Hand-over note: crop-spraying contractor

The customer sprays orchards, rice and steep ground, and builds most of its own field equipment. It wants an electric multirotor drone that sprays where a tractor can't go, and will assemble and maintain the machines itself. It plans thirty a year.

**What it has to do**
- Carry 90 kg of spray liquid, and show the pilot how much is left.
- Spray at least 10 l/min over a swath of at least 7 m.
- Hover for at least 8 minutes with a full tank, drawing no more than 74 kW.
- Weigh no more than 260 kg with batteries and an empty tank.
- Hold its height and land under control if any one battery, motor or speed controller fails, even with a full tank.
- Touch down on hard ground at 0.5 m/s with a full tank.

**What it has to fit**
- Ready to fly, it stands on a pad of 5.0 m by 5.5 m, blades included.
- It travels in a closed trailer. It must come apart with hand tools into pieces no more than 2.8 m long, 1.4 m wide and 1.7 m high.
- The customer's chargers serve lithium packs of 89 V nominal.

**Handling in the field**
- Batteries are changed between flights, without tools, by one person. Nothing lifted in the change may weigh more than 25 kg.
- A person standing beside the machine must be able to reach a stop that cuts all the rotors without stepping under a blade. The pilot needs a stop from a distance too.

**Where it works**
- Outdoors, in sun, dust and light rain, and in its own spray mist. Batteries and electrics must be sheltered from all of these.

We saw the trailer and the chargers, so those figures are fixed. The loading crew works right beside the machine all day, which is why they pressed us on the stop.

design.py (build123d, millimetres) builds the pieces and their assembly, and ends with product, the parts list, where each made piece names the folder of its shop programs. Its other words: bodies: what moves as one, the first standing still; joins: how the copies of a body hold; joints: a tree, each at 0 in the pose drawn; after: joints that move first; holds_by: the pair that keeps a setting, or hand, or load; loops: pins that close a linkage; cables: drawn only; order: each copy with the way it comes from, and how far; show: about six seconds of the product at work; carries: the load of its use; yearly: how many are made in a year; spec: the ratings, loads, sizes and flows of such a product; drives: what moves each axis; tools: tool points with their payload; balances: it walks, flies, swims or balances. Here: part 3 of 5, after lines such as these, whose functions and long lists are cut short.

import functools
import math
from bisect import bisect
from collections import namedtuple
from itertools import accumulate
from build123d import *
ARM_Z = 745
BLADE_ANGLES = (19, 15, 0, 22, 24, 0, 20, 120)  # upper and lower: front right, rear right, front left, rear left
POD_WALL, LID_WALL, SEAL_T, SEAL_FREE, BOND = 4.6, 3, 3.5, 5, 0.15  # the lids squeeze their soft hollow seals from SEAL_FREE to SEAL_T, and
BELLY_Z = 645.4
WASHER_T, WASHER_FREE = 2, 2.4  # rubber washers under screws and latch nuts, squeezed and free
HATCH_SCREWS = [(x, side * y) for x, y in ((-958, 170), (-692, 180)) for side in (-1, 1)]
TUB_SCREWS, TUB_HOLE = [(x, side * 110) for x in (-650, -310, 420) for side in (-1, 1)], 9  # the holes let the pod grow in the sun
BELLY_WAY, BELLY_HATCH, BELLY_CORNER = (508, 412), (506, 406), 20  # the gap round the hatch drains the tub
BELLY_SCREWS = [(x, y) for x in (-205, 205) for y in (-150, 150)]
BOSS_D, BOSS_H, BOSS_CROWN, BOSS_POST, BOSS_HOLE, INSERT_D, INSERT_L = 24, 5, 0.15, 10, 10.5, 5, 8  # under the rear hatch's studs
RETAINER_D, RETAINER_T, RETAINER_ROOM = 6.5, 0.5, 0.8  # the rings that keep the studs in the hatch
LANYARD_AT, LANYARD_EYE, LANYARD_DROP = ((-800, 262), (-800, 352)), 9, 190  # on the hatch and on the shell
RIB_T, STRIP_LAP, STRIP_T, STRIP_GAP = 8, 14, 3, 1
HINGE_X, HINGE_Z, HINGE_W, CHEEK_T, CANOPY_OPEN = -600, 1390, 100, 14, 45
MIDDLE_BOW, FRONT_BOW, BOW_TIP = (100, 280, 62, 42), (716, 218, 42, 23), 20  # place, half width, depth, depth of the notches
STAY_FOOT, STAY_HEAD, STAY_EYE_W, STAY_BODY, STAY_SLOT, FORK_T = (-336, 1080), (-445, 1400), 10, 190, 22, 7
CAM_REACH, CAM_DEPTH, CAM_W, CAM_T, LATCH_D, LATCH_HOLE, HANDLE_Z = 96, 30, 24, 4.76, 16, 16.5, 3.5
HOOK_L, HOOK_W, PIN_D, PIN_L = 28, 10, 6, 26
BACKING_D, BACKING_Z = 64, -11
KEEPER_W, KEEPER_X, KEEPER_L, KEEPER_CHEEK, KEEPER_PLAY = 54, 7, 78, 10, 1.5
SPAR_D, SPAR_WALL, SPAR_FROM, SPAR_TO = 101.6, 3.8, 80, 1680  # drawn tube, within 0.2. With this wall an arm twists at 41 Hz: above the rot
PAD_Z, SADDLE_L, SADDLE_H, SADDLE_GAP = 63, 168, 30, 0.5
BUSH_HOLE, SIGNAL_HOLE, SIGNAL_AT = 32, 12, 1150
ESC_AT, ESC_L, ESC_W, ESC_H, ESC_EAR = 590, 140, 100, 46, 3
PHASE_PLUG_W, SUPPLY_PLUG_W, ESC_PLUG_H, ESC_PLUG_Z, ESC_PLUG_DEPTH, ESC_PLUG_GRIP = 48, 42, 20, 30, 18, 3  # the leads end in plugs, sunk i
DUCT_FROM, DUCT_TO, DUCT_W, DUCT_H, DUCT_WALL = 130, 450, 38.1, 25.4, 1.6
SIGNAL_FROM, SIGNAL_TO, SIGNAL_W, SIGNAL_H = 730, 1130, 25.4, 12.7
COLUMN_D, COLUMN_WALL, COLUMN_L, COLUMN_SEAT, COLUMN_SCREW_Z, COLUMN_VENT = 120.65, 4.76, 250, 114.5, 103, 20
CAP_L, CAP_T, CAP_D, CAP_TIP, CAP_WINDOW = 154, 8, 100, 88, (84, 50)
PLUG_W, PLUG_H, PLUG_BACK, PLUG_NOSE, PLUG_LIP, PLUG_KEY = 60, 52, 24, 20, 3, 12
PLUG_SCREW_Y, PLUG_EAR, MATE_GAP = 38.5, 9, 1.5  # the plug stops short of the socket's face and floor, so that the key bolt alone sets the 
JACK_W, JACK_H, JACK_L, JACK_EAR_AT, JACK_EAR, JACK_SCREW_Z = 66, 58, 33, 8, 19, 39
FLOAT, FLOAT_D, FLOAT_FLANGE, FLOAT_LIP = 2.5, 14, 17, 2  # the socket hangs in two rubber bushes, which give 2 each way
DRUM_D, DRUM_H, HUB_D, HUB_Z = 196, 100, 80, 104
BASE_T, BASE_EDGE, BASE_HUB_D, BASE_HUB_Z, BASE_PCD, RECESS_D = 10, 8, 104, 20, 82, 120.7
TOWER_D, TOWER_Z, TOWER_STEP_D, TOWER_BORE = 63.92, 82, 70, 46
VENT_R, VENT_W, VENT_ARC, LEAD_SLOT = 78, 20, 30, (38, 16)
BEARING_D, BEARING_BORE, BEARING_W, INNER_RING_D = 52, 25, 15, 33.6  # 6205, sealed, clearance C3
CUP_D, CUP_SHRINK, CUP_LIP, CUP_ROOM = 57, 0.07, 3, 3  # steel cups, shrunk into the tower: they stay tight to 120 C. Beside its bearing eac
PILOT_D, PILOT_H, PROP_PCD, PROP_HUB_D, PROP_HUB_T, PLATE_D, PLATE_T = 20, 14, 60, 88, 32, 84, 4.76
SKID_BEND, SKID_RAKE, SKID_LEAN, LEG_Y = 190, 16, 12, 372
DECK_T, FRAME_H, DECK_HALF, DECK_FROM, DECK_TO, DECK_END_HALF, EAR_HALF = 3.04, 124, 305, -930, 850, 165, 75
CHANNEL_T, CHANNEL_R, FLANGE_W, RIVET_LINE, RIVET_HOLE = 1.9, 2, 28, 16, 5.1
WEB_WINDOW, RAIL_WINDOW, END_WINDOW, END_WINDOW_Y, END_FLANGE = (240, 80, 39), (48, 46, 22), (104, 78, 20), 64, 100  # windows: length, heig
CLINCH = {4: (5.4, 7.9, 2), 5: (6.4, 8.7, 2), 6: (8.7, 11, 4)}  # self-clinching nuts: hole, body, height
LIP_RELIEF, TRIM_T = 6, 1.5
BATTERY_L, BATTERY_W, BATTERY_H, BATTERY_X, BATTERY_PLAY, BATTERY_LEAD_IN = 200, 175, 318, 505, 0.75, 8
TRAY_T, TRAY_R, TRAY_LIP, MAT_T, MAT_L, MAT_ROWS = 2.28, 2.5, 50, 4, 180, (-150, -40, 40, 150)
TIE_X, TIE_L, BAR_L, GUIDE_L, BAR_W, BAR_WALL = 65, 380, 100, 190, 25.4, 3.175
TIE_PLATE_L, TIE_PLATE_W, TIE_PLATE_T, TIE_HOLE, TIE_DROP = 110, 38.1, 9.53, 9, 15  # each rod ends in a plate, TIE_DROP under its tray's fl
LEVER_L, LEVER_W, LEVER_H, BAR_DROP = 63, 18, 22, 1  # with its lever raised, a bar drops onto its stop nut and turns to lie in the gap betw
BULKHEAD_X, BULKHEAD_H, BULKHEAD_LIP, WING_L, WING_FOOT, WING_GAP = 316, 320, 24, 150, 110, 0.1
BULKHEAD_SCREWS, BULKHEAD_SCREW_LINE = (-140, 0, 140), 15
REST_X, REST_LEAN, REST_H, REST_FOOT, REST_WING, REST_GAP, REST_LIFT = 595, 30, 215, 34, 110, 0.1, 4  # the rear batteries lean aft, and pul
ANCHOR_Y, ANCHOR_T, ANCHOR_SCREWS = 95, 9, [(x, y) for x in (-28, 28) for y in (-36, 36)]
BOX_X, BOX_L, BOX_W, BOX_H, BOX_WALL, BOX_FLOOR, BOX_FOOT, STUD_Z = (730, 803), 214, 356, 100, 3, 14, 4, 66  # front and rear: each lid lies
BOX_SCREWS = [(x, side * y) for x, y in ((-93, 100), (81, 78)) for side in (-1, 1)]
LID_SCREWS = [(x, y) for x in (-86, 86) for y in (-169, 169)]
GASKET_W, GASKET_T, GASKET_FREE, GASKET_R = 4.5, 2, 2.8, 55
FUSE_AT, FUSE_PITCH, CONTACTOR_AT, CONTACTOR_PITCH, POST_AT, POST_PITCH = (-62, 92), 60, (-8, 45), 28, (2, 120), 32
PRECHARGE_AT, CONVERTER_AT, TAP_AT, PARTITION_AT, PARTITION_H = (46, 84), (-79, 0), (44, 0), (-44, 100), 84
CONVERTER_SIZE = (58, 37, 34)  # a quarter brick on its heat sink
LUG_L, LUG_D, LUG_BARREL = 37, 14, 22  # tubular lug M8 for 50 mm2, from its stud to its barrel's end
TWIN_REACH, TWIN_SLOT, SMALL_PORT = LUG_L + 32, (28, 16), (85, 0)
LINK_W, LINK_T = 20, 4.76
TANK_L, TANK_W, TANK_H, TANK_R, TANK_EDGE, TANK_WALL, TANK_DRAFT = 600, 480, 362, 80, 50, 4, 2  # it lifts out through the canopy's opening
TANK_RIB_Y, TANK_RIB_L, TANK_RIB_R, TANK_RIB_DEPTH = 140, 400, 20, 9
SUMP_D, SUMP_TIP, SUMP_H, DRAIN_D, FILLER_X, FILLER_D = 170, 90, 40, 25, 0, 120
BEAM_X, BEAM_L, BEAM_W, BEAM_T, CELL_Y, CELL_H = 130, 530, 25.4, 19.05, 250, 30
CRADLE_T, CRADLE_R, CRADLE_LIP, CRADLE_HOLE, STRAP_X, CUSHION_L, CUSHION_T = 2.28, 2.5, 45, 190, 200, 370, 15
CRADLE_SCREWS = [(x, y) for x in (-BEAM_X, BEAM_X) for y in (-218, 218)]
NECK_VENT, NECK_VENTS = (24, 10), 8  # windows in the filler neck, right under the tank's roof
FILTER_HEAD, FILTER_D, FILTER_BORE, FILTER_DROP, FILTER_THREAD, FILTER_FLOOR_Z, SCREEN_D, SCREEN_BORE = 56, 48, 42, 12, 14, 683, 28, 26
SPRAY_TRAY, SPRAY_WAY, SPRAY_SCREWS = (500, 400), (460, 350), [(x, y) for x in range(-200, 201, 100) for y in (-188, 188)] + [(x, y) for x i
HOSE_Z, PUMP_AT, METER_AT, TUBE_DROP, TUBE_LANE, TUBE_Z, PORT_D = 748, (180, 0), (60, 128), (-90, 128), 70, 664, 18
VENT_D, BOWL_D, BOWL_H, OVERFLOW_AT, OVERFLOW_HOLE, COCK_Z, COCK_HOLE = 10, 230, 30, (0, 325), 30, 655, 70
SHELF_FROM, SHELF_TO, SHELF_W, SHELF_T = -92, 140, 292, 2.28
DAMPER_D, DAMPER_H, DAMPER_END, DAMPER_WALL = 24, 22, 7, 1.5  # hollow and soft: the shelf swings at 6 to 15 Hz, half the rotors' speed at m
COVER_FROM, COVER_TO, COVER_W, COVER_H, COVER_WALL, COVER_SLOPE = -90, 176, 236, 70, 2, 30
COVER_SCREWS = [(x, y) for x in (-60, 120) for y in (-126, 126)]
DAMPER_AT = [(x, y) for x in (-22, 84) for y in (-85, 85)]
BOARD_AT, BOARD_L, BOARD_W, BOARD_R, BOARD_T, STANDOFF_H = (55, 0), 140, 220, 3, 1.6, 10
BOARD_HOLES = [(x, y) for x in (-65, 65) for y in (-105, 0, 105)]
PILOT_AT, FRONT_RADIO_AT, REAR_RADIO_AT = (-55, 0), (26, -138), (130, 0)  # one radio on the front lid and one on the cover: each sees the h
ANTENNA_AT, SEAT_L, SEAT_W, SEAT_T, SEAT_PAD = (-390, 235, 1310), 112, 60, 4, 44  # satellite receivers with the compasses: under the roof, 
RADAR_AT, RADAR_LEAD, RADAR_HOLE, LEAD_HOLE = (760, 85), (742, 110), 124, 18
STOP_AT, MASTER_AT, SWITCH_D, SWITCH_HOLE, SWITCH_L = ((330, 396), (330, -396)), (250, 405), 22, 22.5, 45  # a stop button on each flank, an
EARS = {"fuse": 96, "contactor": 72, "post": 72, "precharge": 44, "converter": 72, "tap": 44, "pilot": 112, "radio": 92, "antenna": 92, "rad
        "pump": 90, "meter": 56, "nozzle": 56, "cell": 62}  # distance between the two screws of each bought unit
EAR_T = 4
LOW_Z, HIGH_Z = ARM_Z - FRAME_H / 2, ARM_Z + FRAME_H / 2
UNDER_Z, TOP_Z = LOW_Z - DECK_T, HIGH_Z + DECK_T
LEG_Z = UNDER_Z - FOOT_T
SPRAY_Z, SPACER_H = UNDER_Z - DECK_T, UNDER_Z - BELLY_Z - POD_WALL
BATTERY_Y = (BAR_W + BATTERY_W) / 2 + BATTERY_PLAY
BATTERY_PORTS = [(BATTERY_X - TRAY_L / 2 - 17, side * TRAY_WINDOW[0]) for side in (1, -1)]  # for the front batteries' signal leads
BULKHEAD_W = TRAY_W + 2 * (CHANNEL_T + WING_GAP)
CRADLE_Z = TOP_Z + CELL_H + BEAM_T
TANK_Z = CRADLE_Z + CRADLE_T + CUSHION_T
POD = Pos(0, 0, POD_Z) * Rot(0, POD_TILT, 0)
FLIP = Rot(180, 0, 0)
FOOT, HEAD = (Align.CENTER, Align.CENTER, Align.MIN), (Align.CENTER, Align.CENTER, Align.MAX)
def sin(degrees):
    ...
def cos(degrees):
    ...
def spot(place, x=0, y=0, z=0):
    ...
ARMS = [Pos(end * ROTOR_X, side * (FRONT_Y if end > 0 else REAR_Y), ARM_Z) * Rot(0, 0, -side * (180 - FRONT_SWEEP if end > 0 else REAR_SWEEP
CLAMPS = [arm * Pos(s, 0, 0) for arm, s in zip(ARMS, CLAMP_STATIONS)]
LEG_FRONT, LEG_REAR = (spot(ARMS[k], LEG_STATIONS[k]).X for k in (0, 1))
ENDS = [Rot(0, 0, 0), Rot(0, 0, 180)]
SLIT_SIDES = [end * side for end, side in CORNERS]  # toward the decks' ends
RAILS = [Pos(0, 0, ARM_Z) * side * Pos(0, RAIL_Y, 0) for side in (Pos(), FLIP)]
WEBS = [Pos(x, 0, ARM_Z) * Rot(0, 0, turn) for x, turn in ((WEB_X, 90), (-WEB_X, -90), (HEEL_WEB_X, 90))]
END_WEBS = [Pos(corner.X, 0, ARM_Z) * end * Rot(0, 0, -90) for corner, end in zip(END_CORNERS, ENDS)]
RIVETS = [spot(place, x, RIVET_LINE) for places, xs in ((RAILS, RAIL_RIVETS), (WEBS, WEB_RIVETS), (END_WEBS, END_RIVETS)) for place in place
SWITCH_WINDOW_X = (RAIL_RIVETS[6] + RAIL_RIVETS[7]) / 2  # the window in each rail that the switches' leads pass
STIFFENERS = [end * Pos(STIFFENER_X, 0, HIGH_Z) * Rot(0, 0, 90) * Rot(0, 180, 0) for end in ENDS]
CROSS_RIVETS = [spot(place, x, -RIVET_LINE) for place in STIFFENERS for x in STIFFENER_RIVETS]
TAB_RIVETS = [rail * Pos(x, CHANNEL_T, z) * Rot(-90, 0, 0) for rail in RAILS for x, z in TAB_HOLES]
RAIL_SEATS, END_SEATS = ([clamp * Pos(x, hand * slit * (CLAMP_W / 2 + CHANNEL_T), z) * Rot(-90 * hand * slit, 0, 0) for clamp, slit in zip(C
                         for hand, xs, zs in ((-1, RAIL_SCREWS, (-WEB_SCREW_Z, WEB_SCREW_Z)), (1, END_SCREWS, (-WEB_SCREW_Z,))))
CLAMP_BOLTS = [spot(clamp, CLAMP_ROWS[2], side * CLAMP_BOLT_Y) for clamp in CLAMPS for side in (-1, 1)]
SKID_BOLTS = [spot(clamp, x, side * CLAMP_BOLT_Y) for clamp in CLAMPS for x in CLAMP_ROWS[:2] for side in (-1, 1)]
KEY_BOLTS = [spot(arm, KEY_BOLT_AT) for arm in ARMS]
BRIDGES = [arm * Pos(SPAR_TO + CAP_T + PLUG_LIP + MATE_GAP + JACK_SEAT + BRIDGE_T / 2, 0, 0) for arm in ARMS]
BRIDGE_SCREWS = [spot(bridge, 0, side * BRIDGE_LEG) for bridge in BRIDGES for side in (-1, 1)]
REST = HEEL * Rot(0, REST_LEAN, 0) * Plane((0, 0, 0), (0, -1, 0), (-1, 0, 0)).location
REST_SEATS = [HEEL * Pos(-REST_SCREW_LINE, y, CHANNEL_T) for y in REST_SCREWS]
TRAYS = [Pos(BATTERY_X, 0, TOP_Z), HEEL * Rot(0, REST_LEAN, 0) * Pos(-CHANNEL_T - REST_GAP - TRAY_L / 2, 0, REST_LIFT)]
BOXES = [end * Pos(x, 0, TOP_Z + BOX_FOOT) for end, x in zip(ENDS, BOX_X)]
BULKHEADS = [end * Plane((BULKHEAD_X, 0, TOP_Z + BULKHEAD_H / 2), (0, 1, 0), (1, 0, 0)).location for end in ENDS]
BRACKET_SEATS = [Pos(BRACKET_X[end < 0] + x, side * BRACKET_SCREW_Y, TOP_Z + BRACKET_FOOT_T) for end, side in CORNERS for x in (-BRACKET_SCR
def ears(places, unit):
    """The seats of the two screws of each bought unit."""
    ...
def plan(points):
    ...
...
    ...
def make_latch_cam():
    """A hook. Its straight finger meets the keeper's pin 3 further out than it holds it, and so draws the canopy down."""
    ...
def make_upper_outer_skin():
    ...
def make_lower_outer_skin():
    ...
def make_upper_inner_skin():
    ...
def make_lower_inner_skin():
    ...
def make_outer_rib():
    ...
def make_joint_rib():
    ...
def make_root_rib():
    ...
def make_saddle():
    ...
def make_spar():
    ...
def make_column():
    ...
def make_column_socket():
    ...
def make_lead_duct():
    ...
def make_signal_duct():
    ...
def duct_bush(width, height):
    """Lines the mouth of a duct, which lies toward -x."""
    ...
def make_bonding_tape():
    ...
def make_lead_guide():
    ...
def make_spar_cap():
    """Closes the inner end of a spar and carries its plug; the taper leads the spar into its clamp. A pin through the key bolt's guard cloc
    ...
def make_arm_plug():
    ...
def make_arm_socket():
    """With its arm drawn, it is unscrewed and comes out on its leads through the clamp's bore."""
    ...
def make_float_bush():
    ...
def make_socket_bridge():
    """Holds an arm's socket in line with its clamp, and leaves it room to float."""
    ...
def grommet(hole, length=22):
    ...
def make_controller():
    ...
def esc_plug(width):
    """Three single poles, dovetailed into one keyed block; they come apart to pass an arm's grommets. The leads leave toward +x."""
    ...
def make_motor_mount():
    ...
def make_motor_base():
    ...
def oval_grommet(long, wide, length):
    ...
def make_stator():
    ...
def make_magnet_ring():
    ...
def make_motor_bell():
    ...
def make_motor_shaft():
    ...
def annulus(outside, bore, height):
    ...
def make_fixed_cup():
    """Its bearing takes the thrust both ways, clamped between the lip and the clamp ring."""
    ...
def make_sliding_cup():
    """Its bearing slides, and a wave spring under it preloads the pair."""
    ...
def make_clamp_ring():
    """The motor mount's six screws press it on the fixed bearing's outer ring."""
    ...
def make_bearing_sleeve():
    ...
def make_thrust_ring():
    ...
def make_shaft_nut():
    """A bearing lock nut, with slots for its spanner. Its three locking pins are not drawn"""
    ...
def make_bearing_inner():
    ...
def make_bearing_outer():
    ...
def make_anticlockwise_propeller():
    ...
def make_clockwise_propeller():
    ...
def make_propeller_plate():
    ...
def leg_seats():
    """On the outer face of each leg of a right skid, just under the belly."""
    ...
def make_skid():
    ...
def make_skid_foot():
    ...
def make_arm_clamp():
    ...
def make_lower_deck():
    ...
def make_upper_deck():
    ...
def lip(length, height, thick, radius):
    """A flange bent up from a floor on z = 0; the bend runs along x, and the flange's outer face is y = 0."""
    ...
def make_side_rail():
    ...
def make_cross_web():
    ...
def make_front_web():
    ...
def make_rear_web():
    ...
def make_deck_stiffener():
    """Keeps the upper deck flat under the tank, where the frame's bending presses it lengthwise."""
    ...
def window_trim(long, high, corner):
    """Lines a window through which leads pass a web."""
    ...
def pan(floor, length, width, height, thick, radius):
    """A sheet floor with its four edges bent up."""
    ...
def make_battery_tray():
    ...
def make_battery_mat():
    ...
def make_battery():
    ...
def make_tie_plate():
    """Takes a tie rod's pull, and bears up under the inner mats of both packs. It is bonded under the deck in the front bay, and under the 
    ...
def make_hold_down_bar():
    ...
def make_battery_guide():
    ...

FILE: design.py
def bulkhead_wall():
    with BuildSketch() as wall:
        Rectangle(BULKHEAD_W - 2 * (CHANNEL_R + CHANNEL_T), BULKHEAD_H - 2 * (CHANNEL_R + CHANNEL_T))
        with Locations((0, ANCHOR_Y)), Locations(*ANCHOR_SCREWS):
            Circle(2.75, mode=Mode.SUBTRACT)
    return wall.sketch


def wing_slope():
    """The corner that is cut off a bulkhead's wing: places along the wall and heights over it."""
    top = BULKHEAD_H / 2 - CHANNEL_R - CHANNEL_T - LIP_RELIEF
    return [(top, BULKHEAD_LIP), (top, WING_L), (WING_FOOT - BULKHEAD_H / 2, WING_L)]


def make_bulkhead():
    """Shields the batteries from the tank. Its two wings are welded to the battery tray's lips, and brace it."""
    margin = 2 * (CHANNEL_R + CHANNEL_T + LIP_RELIEF)
    with BuildPart() as bulkhead:
        extrude(bulkhead_wall(), CHANNEL_T)
        for turn, along, across, high in ((0, BULKHEAD_W, BULKHEAD_H, BULKHEAD_LIP), (90, BULKHEAD_H, BULKHEAD_W, WING_L)):
            with PolarLocations(0, 2, turn), Locations((0, across / 2)):
                add(lip(along - margin, high, CHANNEL_T, CHANNEL_R))
        with BuildSketch(Plane.YZ):
            Polygon(*wing_slope(), align=None)
        extrude(amount=BULKHEAD_W, both=True, mode=Mode.SUBTRACT)
        with Locations(*[(x, -BULKHEAD_H / 2, BULKHEAD_SCREW_LINE) for x in BULKHEAD_SCREWS]):
            Cylinder(2.25, 10, rotation=(90, 0, 0), mode=Mode.SUBTRACT)
    return bulkhead.part


def rest_wing():
    """A wing of the battery rest: places up the slope and heights over it."""
    start = CHANNEL_R + CHANNEL_T + LIP_RELIEF
    return [(start, 0), (REST_H, 0), (REST_H, BULKHEAD_LIP), (REST_LIFT + TRAY_LIP, REST_WING), (start, REST_WING)]


def make_battery_rest():
    """The slope that the rear batteries slide down. Its foot is screwed to the deck. The tray's low lip is welded to the slope, which carries the packs' weight down to the heel, and its side lips to the wings."""
    bend, wing = 90 - REST_LEAN, rest_wing()
    toe, inward = Vector(-cos(bend), sin(bend)) * REST_FOOT, Vector(sin(bend), cos(bend)) * CHANNEL_T
    corner = Vector(CHANNEL_T * sin(bend / 2) / cos(bend / 2), CHANNEL_T)
    with BuildPart() as rest:
        with BuildSketch(Plane.YZ):
            Polygon((REST_H, 0), (REST_H, CHANNEL_T), corner, toe + inward, toe, (0, 0), align=None)
            for at, radius in (((0, 0), CHANNEL_R + CHANNEL_T), (corner, CHANNEL_R)):
                fillet(vertices().sort_by_distance(at)[0], radius)
        extrude(amount=BULKHEAD_W / 2 - CHANNEL_R - CHANNEL_T, both=True)
        with Locations((0, (wing[0][0] + REST_H) / 2)), PolarLocations(0, 2, 90), Locations((0, BULKHEAD_W / 2)):
            add(lip(REST_H - wing[0][0], REST_WING, CHANNEL_T, CHANNEL_R))
        with BuildSketch(Plane.YZ):
            Polygon(wing[2], (REST_H, REST_WING), wing[3], align=None)
        extrude(amount=BULKHEAD_W, both=True, mode=Mode.SUBTRACT)
        with Locations(*[REST.inverse() * seat for seat in REST_SEATS]):
            Hole(2.25, CHANNEL_T)
    return rest.part

def switchgear(at, turn=0):
    """Where a part of each of a box's two strings stands."""
    return [Pos(at[0], side * at[1], BOX_FLOOR) * Rot(0, 0, turn) for side in (-1, 1)]


FUSES, CONTACTORS, POSTS, PRECHARGES = switchgear(FUSE_AT, 90), switchgear(CONTACTOR_AT, 90), switchgear(POST_AT), switchgear(PRECHARGE_AT)
CONVERTER, TAP = (Pos(*at, BOX_FLOOR) * Rot(0, 0, 90) for at in (CONVERTER_AT, TAP_AT))
GEAR_SCREWS = ears(FUSES, "fuse") + ears(CONTACTORS, "contactor") + ears(POSTS, "post") + ears(PRECHARGES, "precharge") + ears([CONVERTER], "converter") + ears([TAP], "tap")
LINK_ENDS = [(FUSE_AT[0], FUSE_AT[1] - FUSE_PITCH / 2), (CONTACTOR_AT[0] - CONTACTOR_PITCH / 2, CONTACTOR_AT[1])]
# Plus and minus: the battery's leads come straight in through the side wall, and the controllers' leads go out through the floor
INLETS = [(FUSE_AT[0], FUSE_AT[1] + FUSE_PITCH / 2), (POST_AT[0] - POST_PITCH / 2, POST_AT[1])]
OUTLETS = [(CONTACTOR_AT[0] + CONTACTOR_PITCH / 2, CONTACTOR_AT[1]), (POST_AT[0] + POST_PITCH / 2, POST_AT[1])]
LUG_Z = STUD_Z + LUG_D / 2
LUGS = [Pos(x, side * y, STUD_Z) * Rot(0, 0, side * turn) for side in (-1, 1) for studs, turn in ((INLETS, 90), (OUTLETS, 0)) for x, y in studs]
WALL_PORTS = [Pos(x, side * BOX_W / 2, LUG_Z) * Rot(-side * 90, 0, 0) for side in (-1, 1) for x, _ in INLETS]
TWIN_PORTS = [(x + TWIN_REACH, side * y) for side in (-1, 1) for x, y in OUTLETS]


def gasket_edge(inset):
    with BuildSketch() as edge:
        RectangleRounded(BOX_L - 2 * (BOX_WALL + inset), BOX_W - 2 * (BOX_WALL + inset), GASKET_R - inset + 0.5)
    return edge.sketch


def make_switch_box():
    ledge = BOX_H - GASKET_T
    with BuildPart() as box:
        with BuildSketch():
            RectangleRounded(BOX_L, BOX_W, 10)
        extrude(amount=BOX_H)
        with BuildSketch(Plane.XY.offset(BOX_WALL)):
            RectangleRounded(BOX_L - 2 * BOX_WALL, BOX_W - 2 * BOX_WALL, 7)
            with Locations(*LID_SCREWS):
                Circle(8, mode=Mode.SUBTRACT)
        extrude(amount=ledge - 2 * BOX_WALL, mode=Mode.SUBTRACT)
        for inset, z in ((GASKET_W + 0.5, BOX_WALL), (0, ledge)):
            extrude(Pos(0, 0, z) * gasket_edge(inset), BOX_H, mode=Mode.SUBTRACT)
        with BuildSketch(Plane.XY.offset(BOX_WALL)):  # walls between each return post and the plus terminals
            with Locations(PARTITION_AT):
                Rectangle(2, BOX_W / 2 - PARTITION_AT[1] - 1, align=Align.MIN)
                Rectangle(OUTLETS[1][0] + LUG_L - PARTITION_AT[0], 2, align=Align.MIN)
            mirror(about=Plane.XZ)
        extrude(amount=PARTITION_H - BOX_WALL)
        with Locations(*plan(GEAR_SCREWS)):
            Cylinder(7, BOX_FLOOR, align=FOOT)
        with Locations(*BOX_SCREWS):
            Cylinder(10, BOX_FOOT, align=HEAD)
        with BuildSketch():
            with Locations(*BOX_SCREWS):
                Circle(2.25)
            with Locations(*TWIN_PORTS):
                SlotOverall(*TWIN_SLOT, rotation=90)
            with Locations(SMALL_PORT):
                Circle(LEAD_HOLE / 2)
        extrude(amount=BOX_FOOT, both=True, mode=Mode.SUBTRACT)
        with Locations(*WALL_PORTS):
            Hole(LEAD_HOLE / 2, BOX_WALL)
        with Locations(*[(*at, BOX_FLOOR) for at in plan(GEAR_SCREWS)], *[(*at, BOX_H) for at in LID_SCREWS]):
            Cylinder(1.65, 11.5, align=HEAD, mode=Mode.SUBTRACT)
    return box.part


def make_box_gasket():
    with BuildPart() as gasket:
        extrude(gasket_edge(0.5) - gasket_edge(GASKET_W + 0.5), GASKET_FREE)
    return gasket.part


def box_lid(holes):
    with BuildPart() as lid:
        with BuildSketch():
            RectangleRounded(BOX_L, BOX_W, 10)
        extrude(amount=BOX_WALL)
        with Locations(*LID_SCREWS, *holes):
            Hole(2.25)
    return lid.part


def make_switch_lid():
    """The front box's, which carries a radio."""
    return box_lid(plan(ears([Pos(*FRONT_RADIO_AT)], "radio")))


def make_avionics_lid():
    """The rear box's, which carries the shelf's dampers."""
    return box_lid(DAMPER_AT)


def make_copper_link():
    with BuildPart() as link:
        with BuildSketch():
            SlotCenterToCenter(math.dist(*LINK_ENDS), LINK_W)
            with GridLocations(math.dist(*LINK_ENDS), 0, 2, 1):
                Circle(4.25, mode=Mode.SUBTRACT)
        extrude(amount=LINK_T)
    return link.part


def make_cable_lug():
    with BuildPart() as lug:
        with BuildSketch():
            SlotCenterPoint((6, 0), (0, 0), 20)
            Circle(4.2, mode=Mode.SUBTRACT)
        extrude(amount=LINK_T)
        with Locations((LUG_L - LUG_BARREL / 2, 0, LUG_D / 2)):
            Cylinder(LUG_D / 2, LUG_BARREL, rotation=(0, 90, 0))
    return lug.part


def unit(name, length, width, height):
    """A bought unit with a fixing ear at each end; it is round if it has no width."""
    with BuildPart() as case:
        with BuildSketch():
            RectangleRounded(length, width, 4) if width else Circle(length / 2)
        extrude(amount=height)
        chamfer(case.edges().group_by(Axis.Z)[-1], 1.5)
        with BuildSketch():
            SlotCenterToCenter(EARS[name], 13)
            with GridLocations(EARS[name], 0, 2, 1):
                Circle(2.25, mode=Mode.SUBTRACT)
        extrude(amount=EAR_T)
    return case.part


def studded(case, studs):
    with BuildPart() as part:
        add(case)
        with Locations(*[(*at, STUD_Z - BOX_FLOOR) for at in studs]):
            Cylinder(8, 8, align=HEAD)
            Cylinder(4, 16, align=FOOT)
    return part.part


def make_fuse():
    return studded(unit("fuse", 82, 28, STUD_Z - BOX_FLOOR - 5), [(-FUSE_PITCH / 2, 0), (FUSE_PITCH / 2, 0)])


def make_contactor():
    return studded(unit("contactor", 58, 0, STUD_Z - BOX_FLOOR - 5), [(0, -CONTACTOR_PITCH / 2), (0, CONTACTOR_PITCH / 2)])


def make_return_post():
    return studded(unit("post", 56, 26, STUD_Z - BOX_FLOOR - 5), [(-POST_PITCH / 2, 0), (POST_PITCH / 2, 0)])


def make_precharge_module():
    return unit("precharge", 30, 20, 22)


def make_converter():
    return unit("converter", *CONVERTER_SIZE)


def make_tap_fuse():
    return unit("tap", 30, 20, 22)


# ---------------------------------------------------------------- spray system

def tank_body(wall=0):
    with BuildPart() as rib:
        with BuildSketch(Plane.XY):
            SlotCenterToCenter(TANK_RIB_L, 2 * (TANK_RIB_R + wall))
            split(bisect_by=Plane.XZ)
        revolve(axis=Axis.X)
    with BuildPart() as tank:
        with BuildSketch(Plane.XY.offset(TANK_H / 2)):
            RectangleRounded(TANK_L - 2 * wall, TANK_W - 2 * wall, TANK_R - wall)
        extrude(amount=TANK_H / 2 - wall, both=True, taper=TANK_DRAFT)
        fillet(tank.edges().group_by(Axis.Z)[0] + tank.edges().group_by(Axis.Z)[-1], TANK_EDGE - wall)
        with Locations((0, 0, wall)):
            Cone(SUMP_TIP / 2 - 0.41 * wall, SUMP_D / 2 - 0.41 * wall, SUMP_H, align=HEAD)
        rings = tank.edges().filter_by(GeomType.CIRCLE).filter_by(lambda e: e.is_closed).sort_by(Axis.Z)
        fillet(rings[1], 16 + wall)
        fillet(tank.edges().filter_by(GeomType.CIRCLE).sort_by(Axis.Z)[0], 16 - wall)
        with Locations(*[(0, side * TANK_RIB_Y, z) for side in (-1, 1) for z in (TANK_RIB_DEPTH - TANK_RIB_R, TANK_H + TANK_RIB_R - TANK_RIB_DEPTH)]):
            add(rib.part, mode=Mode.SUBTRACT)
        fillet([e for e in tank.edges(Select.LAST) if any(abs(e.bounding_box().center().Z - z) < 0.01 for z in (wall, TANK_H - wall))], 12 - wall)
    return tank.part


def make_tank():
    with BuildPart() as tank:
        add(tank_body())
        add(tank_body(TANK_WALL), mode=Mode.SUBTRACT)
        with Locations((FILLER_X, 0, TANK_H)):
            Cylinder(FILLER_D / 2, 30, mode=Mode.SUBTRACT)
        with Locations((0, 0, -SUMP_H)):
            Cylinder(DRAIN_D / 2, 20, mode=Mode.SUBTRACT)
    return tank.part


def make_filler_neck():
    r = FILLER_D / 2
    with BuildPart() as neck:
        revolve(turned([(0, -110), (r - 14, -110), (r - 0.3, -10), (r - 0.3, 0.1), (BOWL_D / 2, 0.1), (BOWL_D / 2, BOWL_H), (BOWL_D / 2 - 2, BOWL_H), (BOWL_D / 2 - 2, 3),
                        (r + 3, 3), (r + 3, 28), (r - 3, 28), (r - 3, -10), (r - 16, -108), (0, -108)]), Axis.Z)
        with Locations(Plane.XZ.offset(2 - BOWL_D / 2).location * Pos(0, BOWL_H / 3)):
            Cylinder(6.5, 25, align=HEAD)
            Cylinder(5, 50, mode=Mode.SUBTRACT)
        with BuildSketch(Plane.XY.offset(-110)), PolarLocations(26, 12):
            SlotOverall(28, 3)
        extrude(amount=2, mode=Mode.SUBTRACT)
        for turn in range(0, 180, 360 // NECK_VENTS):
            with BuildSketch(Plane.XZ.rotated((0, 0, turn))), Locations((0, -TANK_WALL - NECK_VENT[1] / 2)):
                RectangleRounded(*NECK_VENT, 2)
            extrude(amount=FILLER_D, both=True, mode=Mode.SUBTRACT)
    return neck.part


def make_filler_cap():
    r = FILLER_D / 2
    with BuildPart() as cap:
        revolve(turned([(VENT_D / 2, 28), (r + 3, 28), (r + 3, 10), (r + 8, 10), (r + 8, 31), (r + 6, 33), (VENT_D + 4, 33), (VENT_D + 4, 45), (VENT_D / 2, 45)]), Axis.Z)
        with Locations((0, 0, 10)), PolarLocations(r + 8, 12):
            Box(5, 8, 20, align=FOOT)
    return cap.part


def make_tank_outlet():
    """The head of the filter: the liquid comes down into the screen, and leaves round it by the two ports."""
    port, head, room = HOSE_Z - (TANK_Z - SUMP_H), FILTER_HEAD / 2, FILTER_BORE / 2
    roof, mouth = port + PORT_D / 2, port - FILTER_DROP - FILTER_THREAD
    with BuildPart() as tee:
        revolve(turned([(9, 3), (DRAIN_D / 2 - 0.3, 3), (DRAIN_D / 2 - 0.3, -0.1), (24, -0.1), (24, -5), (13, -5), (13, roof + 4), (head, roof + 4), (head, mouth), (FILTER_D / 2, mouth),
                        (FILTER_D / 2, port - FILTER_DROP), (room, port - FILTER_DROP), (room, roof), (SCREEN_BORE / 2, roof), (SCREEN_BORE / 2, roof - 4), (9, roof - 4)]), Axis.Z)
        with Locations((0, 0, port)), PolarLocations(35, 2):
            Cylinder(PORT_D / 2, 20, rotation=(0, 90, 0))
            Cylinder(4.5, 34, rotation=(0, 90, 0), mode=Mode.SUBTRACT)
    return tee.part


def make_filter_bowl():
    """Unscrews through the belly hatch's hole."""
    top, cock, outside = HOSE_Z - FILTER_DROP - FILTER_FLOOR_Z, COCK_Z - FILTER_FLOOR_Z, FILTER_D / 2
    with BuildPart() as bowl:
        revolve(turned([(0, cock), (9, cock), (9, -3), (outside, -3), (outside, top), (FILTER_BORE / 2, top), (FILTER_BORE / 2, 4), (SCREEN_D / 2, 4), (SCREEN_D / 2, 0), (0, 0)]), Axis.Z)
        with PolarLocations(outside, 6):
            Box(4, 4, 24, align=FOOT)
    return bowl.part


def make_filter_screen():
    return annulus(SCREEN_D, SCREEN_BORE, HOSE_Z + PORT_D / 2 - FILTER_FLOOR_Z)


def cradle_floor():
    with BuildSketch() as floor:
        Rectangle(TANK_L - 2 * (CRADLE_R + CRADLE_T), TANK_W - 2 * (CRADLE_R + CRADLE_T))
        Circle(CRADLE_HOLE / 2, mode=Mode.SUBTRACT)
        with Locations(*CRADLE_SCREWS):
            Circle(3.3, mode=Mode.SUBTRACT)
        with GridLocations(0, 320, 1, 2):
            RectangleRounded(170, 80, 30, mode=Mode.SUBTRACT)
        with GridLocations(430, 0, 2, 1):
            RectangleRounded(80, 340, 30, mode=Mode.SUBTRACT)
    return floor.sketch


def make_tank_cradle():
    return pan(cradle_floor(), TANK_L, TANK_W, CRADLE_LIP, CRADLE_T, CRADLE_R)


def make_cradle_beam():
    with BuildPart() as beam:
        Box(BEAM_L, BEAM_W, BEAM_T)
        with GridLocations(2 * CELL_Y, 0, 2, 1):
            Hole(3.3)
        with GridLocations(2 * CRADLE_SCREWS[-1][1], 0, 2, 1):
            Hole(3)
    return beam.part


def make_spray_tray():
    """Carries pumps and flow meters, and comes out downward with them once the tank is drained."""
    with BuildPart() as tray:
        with BuildSketch():
            RectangleRounded(*SPRAY_TRAY, BELLY_CORNER)
            RectangleRounded(220, 170, 35, mode=Mode.SUBTRACT)
            with Locations(*plan([end * Pos(*TUBE_DROP) for end in ENDS])):
                Circle(24, mode=Mode.SUBTRACT)
            with Locations(*SPRAY_SCREWS):
                Circle(2.25, mode=Mode.SUBTRACT)
            for size, places in ((4, PUMP_NUTS), (5, BELLY_SCREWS)):
                with Locations(*places):
                    Circle(CLINCH[size][0] / 2, mode=Mode.SUBTRACT)
        extrude(amount=DECK_T)
    return tray.part


def make_tank_cushion():
    with BuildPart() as cushion:
        Box(60, CUSHION_L, CUSHION_T, align=FOOT)
    return cushion.part


def make_tank_strap():
    low, half, lean = CRADLE_Z - TANK_Z, TANK_W / 2, TANK_H / 2 * sin(TANK_DRAFT) / cos(TANK_DRAFT)
    with BuildPart() as strap:
        with BuildSketch(Plane.YZ) as band:
            loop = Polygon((-half, low), (half, low), (half, TANK_H / 2), (half - lean, TANK_H), (lean - half, TANK_H), (-half, TANK_H / 2), align=None)
            fillet(band.vertices().group_by(Axis.Y)[-1], TANK_EDGE)
            fillet(band.vertices().group_by(Axis.Y)[0], CRADLE_R + CRADLE_T)
            loop = band.face()
            offset(amount=1.5)
            add(loop, mode=Mode.SUBTRACT)
        extrude(amount=19, both=True)
        with BuildSketch(Plane.XY.offset(TANK_H + 1)):
            RectangleRounded(46, 62, 5)
            with GridLocations(0, 46, 1, 2):
                SlotOverall(39, 5, mode=Mode.SUBTRACT)
        extrude(amount=5)
        with Locations((0, 0, TANK_H + 1)):
            Box(36, 30, 14, align=FOOT)
    return strap.part


def make_load_cell():
    with BuildPart() as cell:
        add(unit("cell", 48, 0, CELL_H - 4))
        Cylinder(11, CELL_H, align=FOOT)
        with Locations((0, 0, CELL_H)):
            Hole(3, 14)
    return cell.part


def make_pump():
    with BuildPart() as pump:
        add(unit("pump", 70, 0, 84))
        with Locations((0, 0, HOSE_Z - UNDER_Z)), PolarLocations(40, 2, 135, 180):
            Cylinder(PORT_D / 2, 30, rotation=(0, 90, 0))
    return pump.part


def make_flow_meter():
    with BuildPart() as meter:
        add(unit("meter", 40, 56, 82))
        with Locations((0, 0, HOSE_Z - UNDER_Z)):
            Cylinder(PORT_D / 2, 100, rotation=(90, 0, 0))
    return meter.part


def make_nozzle():
    """The tube comes in from +y, and the tip throws toward -y and away from the deck."""
    with BuildPart() as nozzle:
        add(unit("nozzle", 30, 0, 54))
        with Locations((0, 0, UNDER_Z - TUBE_Z)):
            Cylinder(PORT_D / 2, 30, rotation=(-90, 0, 0), align=FOOT)
        with Locations(Pos(0, 0, 40) * Rot(45, 0, 0)):
            Cylinder(8, 23, align=FOOT)
            with Locations((0, 0, 23)):
                Box(2, 16, 6, mode=Mode.SUBTRACT)
    return nozzle.part


# ---------------------------------------------------------------- avionics

SHELF = BOXES[1] * Pos(0, 0, BOX_H + BOX_WALL + DAMPER_H)
BOARD = SHELF * Pos(*BOARD_AT, STANDOFF_H)
PILOT = Pos(*PILOT_AT, SHELF_T) * Rot(0, 0, 90)
RADIOS = [BOXES[0] * Pos(*FRONT_RADIO_AT, BOX_H + BOX_WALL), SHELF * Pos(*REAR_RADIO_AT, SHELF_T + COVER_H) * Rot(0, 0, 90)]
ANTENNAS = [Pos(ANTENNA_AT[0], side * ANTENNA_AT[1], ANTENNA_AT[2]) for side in (-1, 1)]
SHELF_SCREWS = ears([PILOT], "pilot") + [Pos(*at, SHELF_T + EAR_T) for at in COVER_SCREWS]
RADIO_SCREWS, ANTENNA_SCREWS = ears(RADIOS, "radio"), ears(ANTENNAS, "antenna")


def make_avionics_shelf():
    with BuildPart() as shelf:
        with BuildSketch():
            with Locations(((SHELF_FROM + SHELF_TO) / 2, 0)):
                RectangleRounded(SHELF_TO - SHELF_FROM, SHELF_W, 6)
            with Locations(*DAMPER_AT):
                Circle(2.25, mode=Mode.SUBTRACT)
            with Locations(*plan(SHELF_SCREWS)):
                Circle(CLINCH[4][0] / 2, mode=Mode.SUBTRACT)
            with Locations(BOARD_AT), Locations(*BOARD_HOLES):
                Circle(2.1, mode=Mode.SUBTRACT)
        extrude(amount=SHELF_T)
    return shelf.part


def make_avionics_cover():
    """Keeps drips off the board and the flight controller. It overhangs the shelf's rear edge, where the leads go out downward."""
    with BuildPart() as cover:
        with BuildSketch(Plane.XZ):
            Polygon((COVER_FROM, 0), (COVER_TO, 0), (COVER_TO, COVER_H), (COVER_FROM + COVER_SLOPE, COVER_H), (COVER_FROM, COVER_H - COVER_SLOPE), align=None)
        extrude(amount=COVER_W / 2, both=True)
        fillet(cover.edges().filter_by(lambda edge: edge.center().Z > 1), 4)
        offset(amount=-COVER_WALL, openings=cover.faces().sort_by(Axis.Z)[0])
        with BuildSketch():
            for x, y in COVER_SCREWS:
                with Locations((x, y)):
                    RectangleRounded(18, 2 * abs(y) - COVER_W + COVER_WALL, 1)
                    Circle(2.25, mode=Mode.SUBTRACT)
        extrude(amount=EAR_T)
        with Locations((*REAR_RADIO_AT, COVER_H)), GridLocations(0, EARS["radio"], 1, 2):
            Hole(2.25, COVER_WALL)
    return cover.part


@functools.cache
def make_right_antenna_seat():
    """Hangs under the shell by a bonded pad, in the frame of the right antenna."""
    into_seat, wall = ANTENNAS[0].inverse() * POD, -SEAT_W / 2
    with BuildPart() as pad:
        with Locations((0, wall - SEAT_T / 2, 0)):
            Box(SEAT_L + 8, SEAT_PAD, 150, align=FOOT)
        add(pod_body(1, -POD_WALL - BOND - STRIP_T).moved(into_seat), mode=Mode.SUBTRACT)
    with BuildPart() as seat:
        with BuildSketch(Plane.YZ):
            Polygon((-wall, 0), (wall, 0), (wall, 140), (wall - SEAT_T, 140), (wall - SEAT_T, -SEAT_T), (-wall, -SEAT_T), align=None)
        extrude(amount=SEAT_L / 2, both=True)
        for offset_x in (-30, 30):
            with BuildSketch(Plane.YZ.offset(offset_x)):
                Polygon((wall, 0), (-10, 0), (-10, 140), (wall, 140), align=None)
            extrude(amount=SEAT_T / 2, both=True)
        add(pad.part)
        add(pod_body(1, -POD_WALL - BOND).moved(into_seat), mode=Mode.INTERSECT)
        with GridLocations(EARS["antenna"], 0, 2, 1):
            Hole(2.25, SEAT_T)
    return seat.part


def make_left_antenna_seat():
    return other_hand(make_right_antenna_seat())


def make_damper():
    with BuildPart() as damper:
        revolve(turned([(0, 0), (6, 0), (6, DAMPER_END - 2), (DAMPER_D / 2, DAMPER_H / 2), (6, DAMPER_H - DAMPER_END + 2), (6, DAMPER_H), (0, DAMPER_H)]), Axis.Z)
        revolve(turned([(0, DAMPER_END), (6, DAMPER_END), (DAMPER_D / 2 - DAMPER_WALL - 0.5, DAMPER_H / 2), (6, DAMPER_H - DAMPER_END), (0, DAMPER_H - DAMPER_END)]), Axis.Z, mode=Mode.SUBTRACT)
        Cylinder(1, DAMPER_H, align=FOOT, mode=Mode.SUBTRACT)
        with Locations(Pos(0, 0, DAMPER_H), FLIP):
            Hole(2, 6.5)
    return damper.part


def make_signal_board():
    with BuildPart() as board:
        with BuildSketch():
            RectangleRounded(BOARD_L, BOARD_W, BOARD_R)
            with Locations(*BOARD_HOLES):
                Circle(1.6, mode=Mode.SUBTRACT)
        extrude(amount=BOARD_T)
    return board.part


def make_flight_controller():
    return unit("pilot", 96, 56, 30)


def make_radio():
    with BuildPart() as radio:
        add(unit("radio", 52, 36, 20))
        with GridLocations(30, 0, 2, 1):
            Cylinder(4, 60, align=FOOT)
    return radio.part


def make_antenna():
    with BuildPart() as antenna:
        add(unit("antenna", 50, 0, 12))
        Cylinder(14, 62, align=FOOT)
        fillet(antenna.edges().group_by(Axis.Z)[-1], 8)
    return antenna.part


def make_radar():
    return unit("radar", 88, 70, 22)


def panel_switch(*head):
    """A switch for a panel hole of 22.5, from its bezel outward."""
    with BuildPart() as switch:
        revolve(turned([(0, -SWITCH_L), (SWITCH_D / 2, -SWITCH_L), (SWITCH_D / 2, 0.05), (15, 0.05), *head]), Axis.Z)
    return switch.part


def make_stop_button():
    return panel_switch((15, 8), (11, 8), (11, 16), (20, 16), (20, 23), (14, 28), (0, 29))


def make_master_switch():
    with BuildPart() as switch:
        add(panel_switch((15, 6), (10, 6), (10, 12), (0, 12)))
        with Locations((0, 0, 12)):
            Box(9, 2, 10, align=HEAD, mode=Mode.SUBTRACT)
    return switch.part


# ---------------------------------------------------------------- standard parts

def screw(d, length, head, high, key, domed=False):
    with BuildPart() as part:
        crown = [(head / 2, 0.15 * high), (0.42 * head, 0.55 * high), (0.22 * head, high)] if domed else [(head / 2, 0.9 * high), (0.45 * head, high)]
        revolve(turned([(0, -length), (0.4 * d, -length), (d / 2, 0.1 * d - length), (d / 2, 0), (head / 2, 0), *crown, (0, high)]), Axis.Z)
        with BuildSketch(Plane.XY.offset(high)):
            RegularPolygon(key / 2, 6, major_radius=False)
        extrude(amount=-0.55 * high, mode=Mode.SUBTRACT)
    return part.part


def cap_screw(d, length):
    """ISO 4762"""
    head, key = {3: (5.5, 2.5), 4: (7, 3), 6: (10, 5), 8: (13, 6)}[d]
    return screw(d, length, head, d, key)


def button_screw(d, length):
    """ISO 7380"""
    head, key = {4: (7.6, 2.5), 5: (9.5, 3), 6: (10.5, 4)}[d]
    return screw(d, length, head, 0.55 * d, key, True)


def tapping_screw(d, length):
    return screw(d, length, 1.9 * d, 0.83 * d, d / 2, True)


def nut(d, flats, high, collar=0):
    with BuildPart() as part:
        with BuildSketch():
            RegularPolygon(flats / 2, 6, major_radius=False)
        extrude(amount=high)
        if collar:
            Cylinder(0.45 * flats, high + collar, align=FOOT)
        Hole(d / 2)
    return part.part


def make_cam_lever():
    """Set once on its rod; it clamps past centre, lying down toward -x."""
    with BuildPart() as part:
        with BuildSketch(Plane.XZ):
            Polygon((LEVER_W / 2, 0), (LEVER_W / 2, LEVER_H), (-LEVER_W / 2, LEVER_H), (-LEVER_L, LEVER_H - 7), (-LEVER_L, LEVER_H - 11), (-LEVER_W / 2, LEVER_H - 9), (-LEVER_W / 2, 0), align=None)
            fillet(vertices().group_by(Axis.Y)[-1], 6)
        extrude(amount=LEVER_W / 2, both=True)
        Hole(3)
    return part.part


def make_hatch_stud():
    """Its shank is drawn plain, without the cross pin that runs in the spiral cam of its receptacle"""
    with BuildPart() as part:
        revolve(turned([(0, -12), (1.6, -12), (2, -11.6), (2, 0), (8, 0), (8, 3), (7.5, 3.5), (0, 3.5)]), Axis.Z)
    return part.part


def make_insert():
    with BuildPart() as part:
        Cylinder(INSERT_D / 2, INSERT_L, align=HEAD)
        Hole(2)
    return part.part


def dowel(d, length):
    with BuildPart() as part:
        Cylinder(d / 2, length, align=FOOT)
        chamfer(part.edges().filter_by(GeomType.CIRCLE), d / 10)
    return part.part


def clinch_nut(d):
    hole, body, high = CLINCH[d]
    with BuildPart() as part:
        revolve(turned([(d / 2, -0.9), (hole / 2, -0.9), (hole / 2, 0), (body / 2, 0), (body / 2, high), (d / 2, high)]), Axis.Z)
    return part.part


def solid_rivet(grip):
    with BuildPart() as part:
        revolve(turned([(0, 3), (2.6, 2.2), (4.4, 0), (2.5, 0), (2.5, -grip), (4.4, -grip), (2.6, -grip - 2.2), (0, -grip - 3)]), Axis.Z)
    return part.part


def make_tie_rod():
    with BuildPart() as part:
        Cylinder(3, TIE_L, align=HEAD)
    return part.part


# ---------------------------------------------------------------- where things stand

HEADS = [arm * side * Pos(0, 0, COLUMN_L / 2) for arm in ARMS for side in (Pos(), FLIP)]
ROTORS = [Pos(head.position) * Rot(0, 0, angle) * (FLIP if k % 2 else Pos()) for k, (head, angle) in enumerate(zip(HEADS, BLADE_ANGLES))]
PROPELLERS = [Pos(spot(rotor, 0, 0, HUB_Z + PROP_HUB_T / 2)) * Rot(0, 0, angle) for rotor, angle in zip(ROTORS, BLADE_ANGLES)]
CONTROLLERS = [arm * side * Pos(ESC_AT, 0, PAD_Z) for arm in ARMS for side in (Pos(), FLIP)]
SKIDS = [Pos((LEG_FRONT + LEG_REAR) / 2, 0, 0) * end * Pos(0, -LEG_Y, 0) for end in ENDS]
LATCHES = [POD * latch_plane(side) for side in (-1, 1)]
HATCH_SEATS = [POD * skin_plane(*at).location for at in HATCH_SCREWS]
BATTERIES = [tray * end * Pos(0, BATTERY_Y, TRAY_T + MAT_T) for tray in TRAYS for end in ENDS]
SWITCHES = [POD * skin_plane(*at).location for at in (*STOP_AT, MASTER_AT)]
PLUGS = [arm * Plane.YZ.offset(SPAR_TO + CAP_T).location for arm in ARMS]
PINS = [latch * Pos(0, side * CAM_REACH, -CAM_DEPTH - CAM_T - KEEPER_PLAY - KEEPER_CHEEK) for latch, side in zip(LATCHES, (1, -1))]
JACKS = [plug * Pos(0, 0, PLUG_LIP + MATE_GAP) for plug in PLUGS]
FLOATS = [jack * Pos(0, side * JACK_SCREW_Z, JACK_EAR_AT) for jack in JACKS for side in (-1, 1)]
LANYARD_ANCHORS = [POD * skin_plane(*at).location * Pos(0, 0, z - BOND) for at, z in zip(LANYARD_AT, (SEAL_T, -POD_WALL))]
BAR_Z = TRAY_T + MAT_T + BATTERY_H
TIES = [tray * Pos(side * TIE_X, 0) for tray in TRAYS for side in (-1, 1)]
TIE_PLATES = [tie * Pos(0, 0, -under - TIE_PLATE_T / 2) * Rot(0, 0, 90) for tie, under in zip(TIES, (DECK_T, DECK_T, 0, 0))]
STAY_LEAN = math.degrees(math.atan2(STAY_HEAD[0] - STAY_FOOT[0], STAY_HEAD[1] - STAY_FOOT[1]))
STAY_PINS = [Pos(x, 0, z) * Rot(90, 0, 0) for x, z in (STAY_FOOT, STAY_HEAD)]
ANCHOR = BULKHEADS[1] * Pos(0, ANCHOR_Y, CHANNEL_T)
BELLY_HATCH_Z = SPRAY_Z - SPACER_H - LID_WALL
HINGE_PIN = Pos(HINGE_X, 0, HINGE_Z) * Rot(90, 0, 0)
FORK_HALF, HINGE_HALF = STAY_EYE_W / 2 + 0.5 + FORK_T, HINGE_W / 2 + 0.5 + CHEEK_T
LINKS = [Pos((ax + bx) / 2, side * (ay + by) / 2, STUD_Z) * Rot(0, 0, side * math.degrees(math.atan2(by - ay, bx - ax))) for (ax, ay), (bx, by) in [LINK_ENDS] for side in (-1, 1)]
SIX = range(0, 360, 60)

if __name__ == "__main__":
    clamp, foot, skid, rail, web, rivet, clinch = make_arm_clamp(), make_skid_foot(), make_skid(), make_side_rail(), make_cross_web(), solid_rivet(DECK_T + CHANNEL_T), clinch_nut(6)
    clinch4, clinch5, tab_rivet, trim, end_trim, deck_grommet = clinch_nut(4), clinch_nut(5), solid_rivet(2 * CHANNEL_T), window_trim(*WEB_WINDOW), window_trim(*END_WINDOW), grommet(LEAD_HOLE, 3)
    rear_strip, middle_strip, front_strip, nose_strip, anchor, stiffener = make_rear_strip(), make_middle_strip(), make_front_strip(), make_nose_strip(), make_lanyard_anchor(), make_deck_stiffener()
    fixed_cup, sliding_cup, clamp_ring, wave_spring = make_fixed_cup(), make_sliding_cup(), make_clamp_ring(), annulus(BEARING_D - 1, TOWER_BORE - 1, CUP_ROOM)
    lead_guide, float_bush, phase_plug, supply_plug, radio = make_lead_guide(), make_float_bush(), esc_plug(PHASE_PLUG_W), esc_plug(SUPPLY_PLUG_W), make_radio()
    beam, boss, canopy_rib, insert, stud, keeper_pin = make_cradle_beam(), make_hatch_boss(), make_canopy_rib(), make_insert(), make_hatch_stud(), dowel(PIN_D, PIN_L)

    spar_cap, arm_plug, arm_socket, bridge = make_spar_cap(), make_arm_plug(), make_arm_socket(), make_socket_bridge()
    gasket, stop_button, rail_trim, tap_fuse, twin_grommet, switch_washer, switch_nut = make_box_gasket(), make_stop_button(), window_trim(*RAIL_WINDOW), make_tap_fuse(), oval_grommet(*TWIN_SLOT, 13), annulus(30, SWITCH_D, WASHER_FREE), nut(SWITCH_D, 27, 5)
    spar, column, socket, saddle, outer_rib, joint_rib, root_rib = make_spar(), make_column(), make_column_socket(), make_saddle(), make_outer_rib(), make_joint_rib(), make_root_rib()
    upper_outer, lower_outer, upper_inner, lower_inner = make_upper_outer_skin(), make_lower_outer_skin(), make_upper_inner_skin(), make_lower_inner_skin()
    duct, signal_duct, arm_grommet, signal_grommet, controller, motor_grommet = make_lead_duct(), make_signal_duct(), grommet(BUSH_HOLE), grommet(SIGNAL_HOLE), make_controller(), oval_grommet(*LEAD_SLOT, BASE_T)
    mount, base, stator, bell, magnets, shaft = make_motor_mount(), make_motor_base(), make_stator(), make_motor_bell(), make_magnet_ring(), make_motor_shaft()
    inner_ring, outer_ring, sleeve, thrust_ring, plate = make_bearing_inner(), make_bearing_outer(), make_bearing_sleeve(), make_thrust_ring(), make_propeller_plate()
    anticlockwise, clockwise, lead_bush, signal_bush = make_anticlockwise_propeller(), make_clockwise_propeller(), duct_bush(DUCT_W, DUCT_H), duct_bush(SIGNAL_W, SIGNAL_H)
    tray, mat, battery, bar, rod, lever, bulkhead = make_battery_tray(), make_battery_mat(), make_battery(), make_hold_down_bar(), make_tie_rod(), make_cam_lever(), make_bulkhead()
    box, fuse, contactor, post, precharge = make_switch_box(), make_fuse(), make_contactor(), make_return_post(), make_precharge_module()
    converter, link, lug, damper, antenna, guide, tie_plate = make_converter(), make_copper_link(), make_cable_lug(), make_damper(), make_antenna(), make_battery_guide(), make_tie_plate()
    cell, cushion, strap, tape, pump, meter, nozzle = make_load_cell(), make_tank_cushion(), make_tank_strap(), make_bonding_tape(), make_pump(), make_flow_meter(), make_nozzle()
    housing, handle, cam, latch_washer, latch_nut = make_latch_housing(), make_latch_handle(), make_latch_cam(), annulus(24, LATCH_D, WASHER_FREE), nut(LATCH_D, 20, 4)
    m3x6, m4x8, m4x10, m4x16 = cap_screw(3, 6), button_screw(4, 8), button_screw(4, 10), button_screw(4, 16)
    m5x8, m5x20, m5x45, m6x12, m6x16, m6x30 = button_screw(5, 8), button_screw(5, 20), button_screw(5, 45), button_screw(6, 12), button_screw(6, 16), button_screw(6, 30)
    m6x35, m6x120, m6x140, m6x150, m8x20, m8x50 = cap_screw(6, 35), cap_screw(6, 120), cap_screw(6, 140), cap_screw(6, 150), cap_screw(8, 20), cap_screw(8, 50)
    tap29, tap42, tap42x19, retainer = tapping_screw(2.9, 13), tapping_screw(4.2, 13), tapping_screw(4.2, 19), annulus(RETAINER_D, 4, RETAINER_T)
    lock4, lock5, lock6, lock8, nut6, nut8, nut20 = nut(4, 7, 3.2, 1.8), nut(5, 8, 4.7, 1.5), nut(6, 10, 5.2, 1.8), nut(8, 13, 6.8, 2.4), nut(6, 10, 5.2), nut(8, 13, 6.8), make_shaft_nut()
    bobbin, washer, hatch_washer, cam_washer, standoff = annulus(30, 5.5, SPACER_H), annulus(19, 5.3, WASHER_FREE), annulus(14, 4.3, WASHER_FREE), annulus(12, 4.3, 1), annulus(4.2, 3, STANDOFF_H)
    assembly = Compound(children=[
        Pos(0, 0, UNDER_Z) * make_lower_deck(),  # Lower deck-1
        Pos(0, 0, HIGH_Z) * make_upper_deck(),  # Upper deck-1
        *[place * rail for place in RAILS],  # Side rail
        *[place * web for place in WEBS],  # Cross web
        *[place * trim for place in WEBS],  # Web trim
        *[place * Pos(SWITCH_WINDOW_X, 0) * rail_trim for place in RAILS],  # Rail trim
        END_WEBS[0] * make_front_web(),  # Front web-1
        END_WEBS[1] * make_rear_web(),  # Rear web-1
        *[place * Pos(side * END_WINDOW_Y, 0) * end_trim for place in END_WEBS for side in (-1, 1)],  # End trim
        *[Pos(*at, z) * side * rivet for z, side in ((UNDER_Z, FLIP), (TOP_Z, Pos())) for at in plan(RIVETS)],  # Rivet
        *[seat * tab_rivet for seat in TAB_RIVETS],  # Tab rivet
        *[place * stiffener for place in STIFFENERS],  # Deck stiffener
        *[Pos(*at, TOP_Z) * rivet for at in plan(CROSS_RIVETS)],  # Stiffener rivet
        *[seat * m6x16 for seat in RAIL_SEATS + END_SEATS],  # Web screw
        *[Pos(*at, LOW_Z) * clinch4 for at in LOWER_NUTS],  # Lower nut
        *[Pos(*at, HIGH_Z) * FLIP * clinch4 for at in UPPER_NUTS],  # Upper nut
        *[Pos(*at, LOW_Z) * clinch5 for at in TUB_SCREWS],  # Tub nut
        *[Pos(*at) * deck_grommet for at in ((*RADAR_LEAD, LOW_Z), *[(*port, TOP_Z) for port in BATTERY_PORTS])],  # Deck grommet
        *[place * bridge for place in BRIDGES],  # Socket bridge
        *[Pos(*at, UNDER_Z) * FLIP * tap42 for at in plan(BRIDGE_SCREWS)],  # Bridge screw
        *[place * arm_socket for place in JACKS],  # Arm socket
        *[place * float_bush for place in FLOATS],  # Float bush
        *[place * Pos(0, 0, -FLOAT_LIP) * FLIP * tap42x19 for place in FLOATS],  # Float screw
        *[place * (Pos() if slit > 0 else FLIP) * clamp for place, slit in zip(CLAMPS, SLIT_SIDES)],  # Arm clamp
        *[Pos(*at, TOP_Z) * clinch for at in plan(CLAMP_BOLTS + SKID_BOLTS + KEY_BOLTS)],  # Clamp nut
        *[Pos(*at, UNDER_Z) * FLIP * m6x140 for at in plan(CLAMP_BOLTS)],  # Clamp bolt
        *[Pos(*at, LEG_Z) * FLIP * m6x150 for at in plan(SKID_BOLTS + KEY_BOLTS)],  # Skid bolt
        *[place * skid for place in SKIDS],  # Skid
        *[place * Pos(0, 0, LEG_Z - ARM_Z) * foot for place in CLAMPS],  # Skid foot
        *[place * seat * m5x8 for place in SKIDS for seat in leg_seats()],  # Leg screw
        POD * make_tub(),  # Tub-1
        POD * make_upper_shell(),  # Upper shell-1
        POD * make_tail_strip(),  # Tail strip-1
        *[POD * side * rear_strip for side in (Pos(), FLIP)],  # Rear strip
        *[POD * side * middle_strip for side in (Pos(), FLIP)],  # Middle strip
        *[POD * side * front_strip for side in (Pos(), FLIP)],  # Front strip
        *[POD * side * nose_strip for side in (Pos(), FLIP)],  # Nose strip
        *[Pos(*at, BELLY_Z + POD_WALL) * bobbin for at in TUB_SCREWS],  # Tub spacer
        *[Pos(*at, BELLY_Z - WASHER_T) * washer for at in TUB_SCREWS],  # Tub washer
        *[Pos(*at, BELLY_Z - WASHER_T) * FLIP * m5x45 for at in TUB_SCREWS],  # Tub screw
        Pos() * make_front_right_bracket(),  # Front right bracket-1
        Pos() * make_rear_right_bracket(),  # Rear right bracket-1
        Pos() * make_front_left_bracket(),  # Front left bracket-1
        Pos() * make_rear_left_bracket(),  # Rear left bracket-1
        *[seat * m4x16 for seat in BRACKET_SEATS],  # Bracket screw
        POD * make_canopy(),  # Canopy-1
        *[POD * Plane.XZ.offset(y).location * canopy_rib for y in (HINGE_W / 2 + BOND, -HINGE_W / 2 - BOND - RIB_T)],  # Canopy rib
        POD * bow_plane(MIDDLE_BOW[0]).location * make_middle_bow(),  # Middle bow-1
        POD * bow_plane(FRONT_BOW[0]).location * make_front_bow(),  # Front bow-1
        POD * make_canopy_seal(),  # Canopy seal-1
        POD * make_rear_hatch(),  # Rear hatch-1
        POD * make_hatch_seal(),  # Hatch seal-1
        *[seat * Pos(0, 0, SEAL_T + LID_WALL + WASHER_T) * FLIP * hatch_washer for seat in HATCH_SEATS],  # Hatch washer
        *[seat * Pos(0, 0, SEAL_T + LID_WALL + WASHER_T) * stud for seat in HATCH_SEATS],  # Hatch screw
        *[seat * Pos(0, 0, -POD_WALL - BOND) * boss for seat in HATCH_SEATS],  # Hatch boss
        *[seat * Pos(0, 0, SEAL_T - BOND / 2 - RETAINER_ROOM) * insert for seat in HATCH_SEATS],  # Hatch insert
        *[seat * Pos(0, 0, SEAL_T - BOND / 2 - RETAINER_ROOM) * retainer for seat in HATCH_SEATS],  # Hatch retainer
        *[place * anchor for place in LANYARD_ANCHORS],  # Lanyard anchor
        POD * make_right_window(),  # Right window-1
        POD * make_left_window(),  # Left window-1
        POD * make_right_window_seal(),  # Right window seal-1
        POD * make_left_window_seal(),  # Left window seal-1
        ARMS[0] * make_front_right_shoulder(),  # Front right shoulder-1
        ARMS[1] * make_rear_right_shoulder(),  # Rear right shoulder-1
        ARMS[2] * make_front_left_shoulder(),  # Front left shoulder-1
        ARMS[3] * make_rear_left_shoulder(),  # Rear left shoulder-1
        Pos() * make_right_strake(),  # Right strake-1
        Pos() * make_left_strake(),  # Left strake-1
        Pos() * make_hinge_bracket(),  # Hinge bracket-1
        Pos() * make_gooseneck(),  # Gooseneck-1
        HINGE_PIN * Pos(0, 0, HINGE_HALF) * cap_screw(8, 140),  # Hinge bolt-1
        HINGE_PIN * FLIP * Pos(0, 0, HINGE_HALF) * lock8,  # Hinge nut-1
        ANCHOR * make_stay_anchor(),  # Stay anchor-1
        *[ANCHOR * Pos(*at, -CHANNEL_T) * FLIP * m5x20 for at in ANCHOR_SCREWS],  # Anchor screw
        *[ANCHOR * Pos(*at, ANCHOR_T) * lock5 for at in ANCHOR_SCREWS],  # Anchor nut
        Pos(STAY_PINS[0].position) * Rot(0, STAY_LEAN, 0) * make_stay_rod(),  # Stay rod-1
        Pos(STAY_PINS[1].position) * Rot(0, STAY_LEAN + 180, 0) * make_stay_cylinder(),  # Stay cylinder-1
        *[pin * Pos(0, 0, FORK_HALF) * m6x35 for pin in STAY_PINS],  # Stay bolt
        *[pin * FLIP * Pos(0, 0, FORK_HALF) * lock6 for pin in STAY_PINS],  # Stay nut
        *[latch * housing for latch in LATCHES],  # Latch housing
        *[latch * handle for latch in LATCHES],  # Latch handle
        *[latch * Pos(0, 0, BACKING_Z - WASHER_T) * latch_washer for latch in LATCHES],  # Latch washer
        *[latch * Pos(0, 0, BACKING_Z - WASHER_T) * FLIP * latch_nut for latch in LATCHES],  # Latch nut
        *[latch * Pos(0, 0, -CAM_DEPTH - CAM_T / 2) * side * Pos(0, 0, -CAM_T / 2) * cam for latch, side in zip(LATCHES, (Pos(), FLIP))],  # Latch cam
        *[latch * Pos(0, 0, -CAM_DEPTH - CAM_T) * FLIP * cam_washer for latch in LATCHES],  # Cam washer
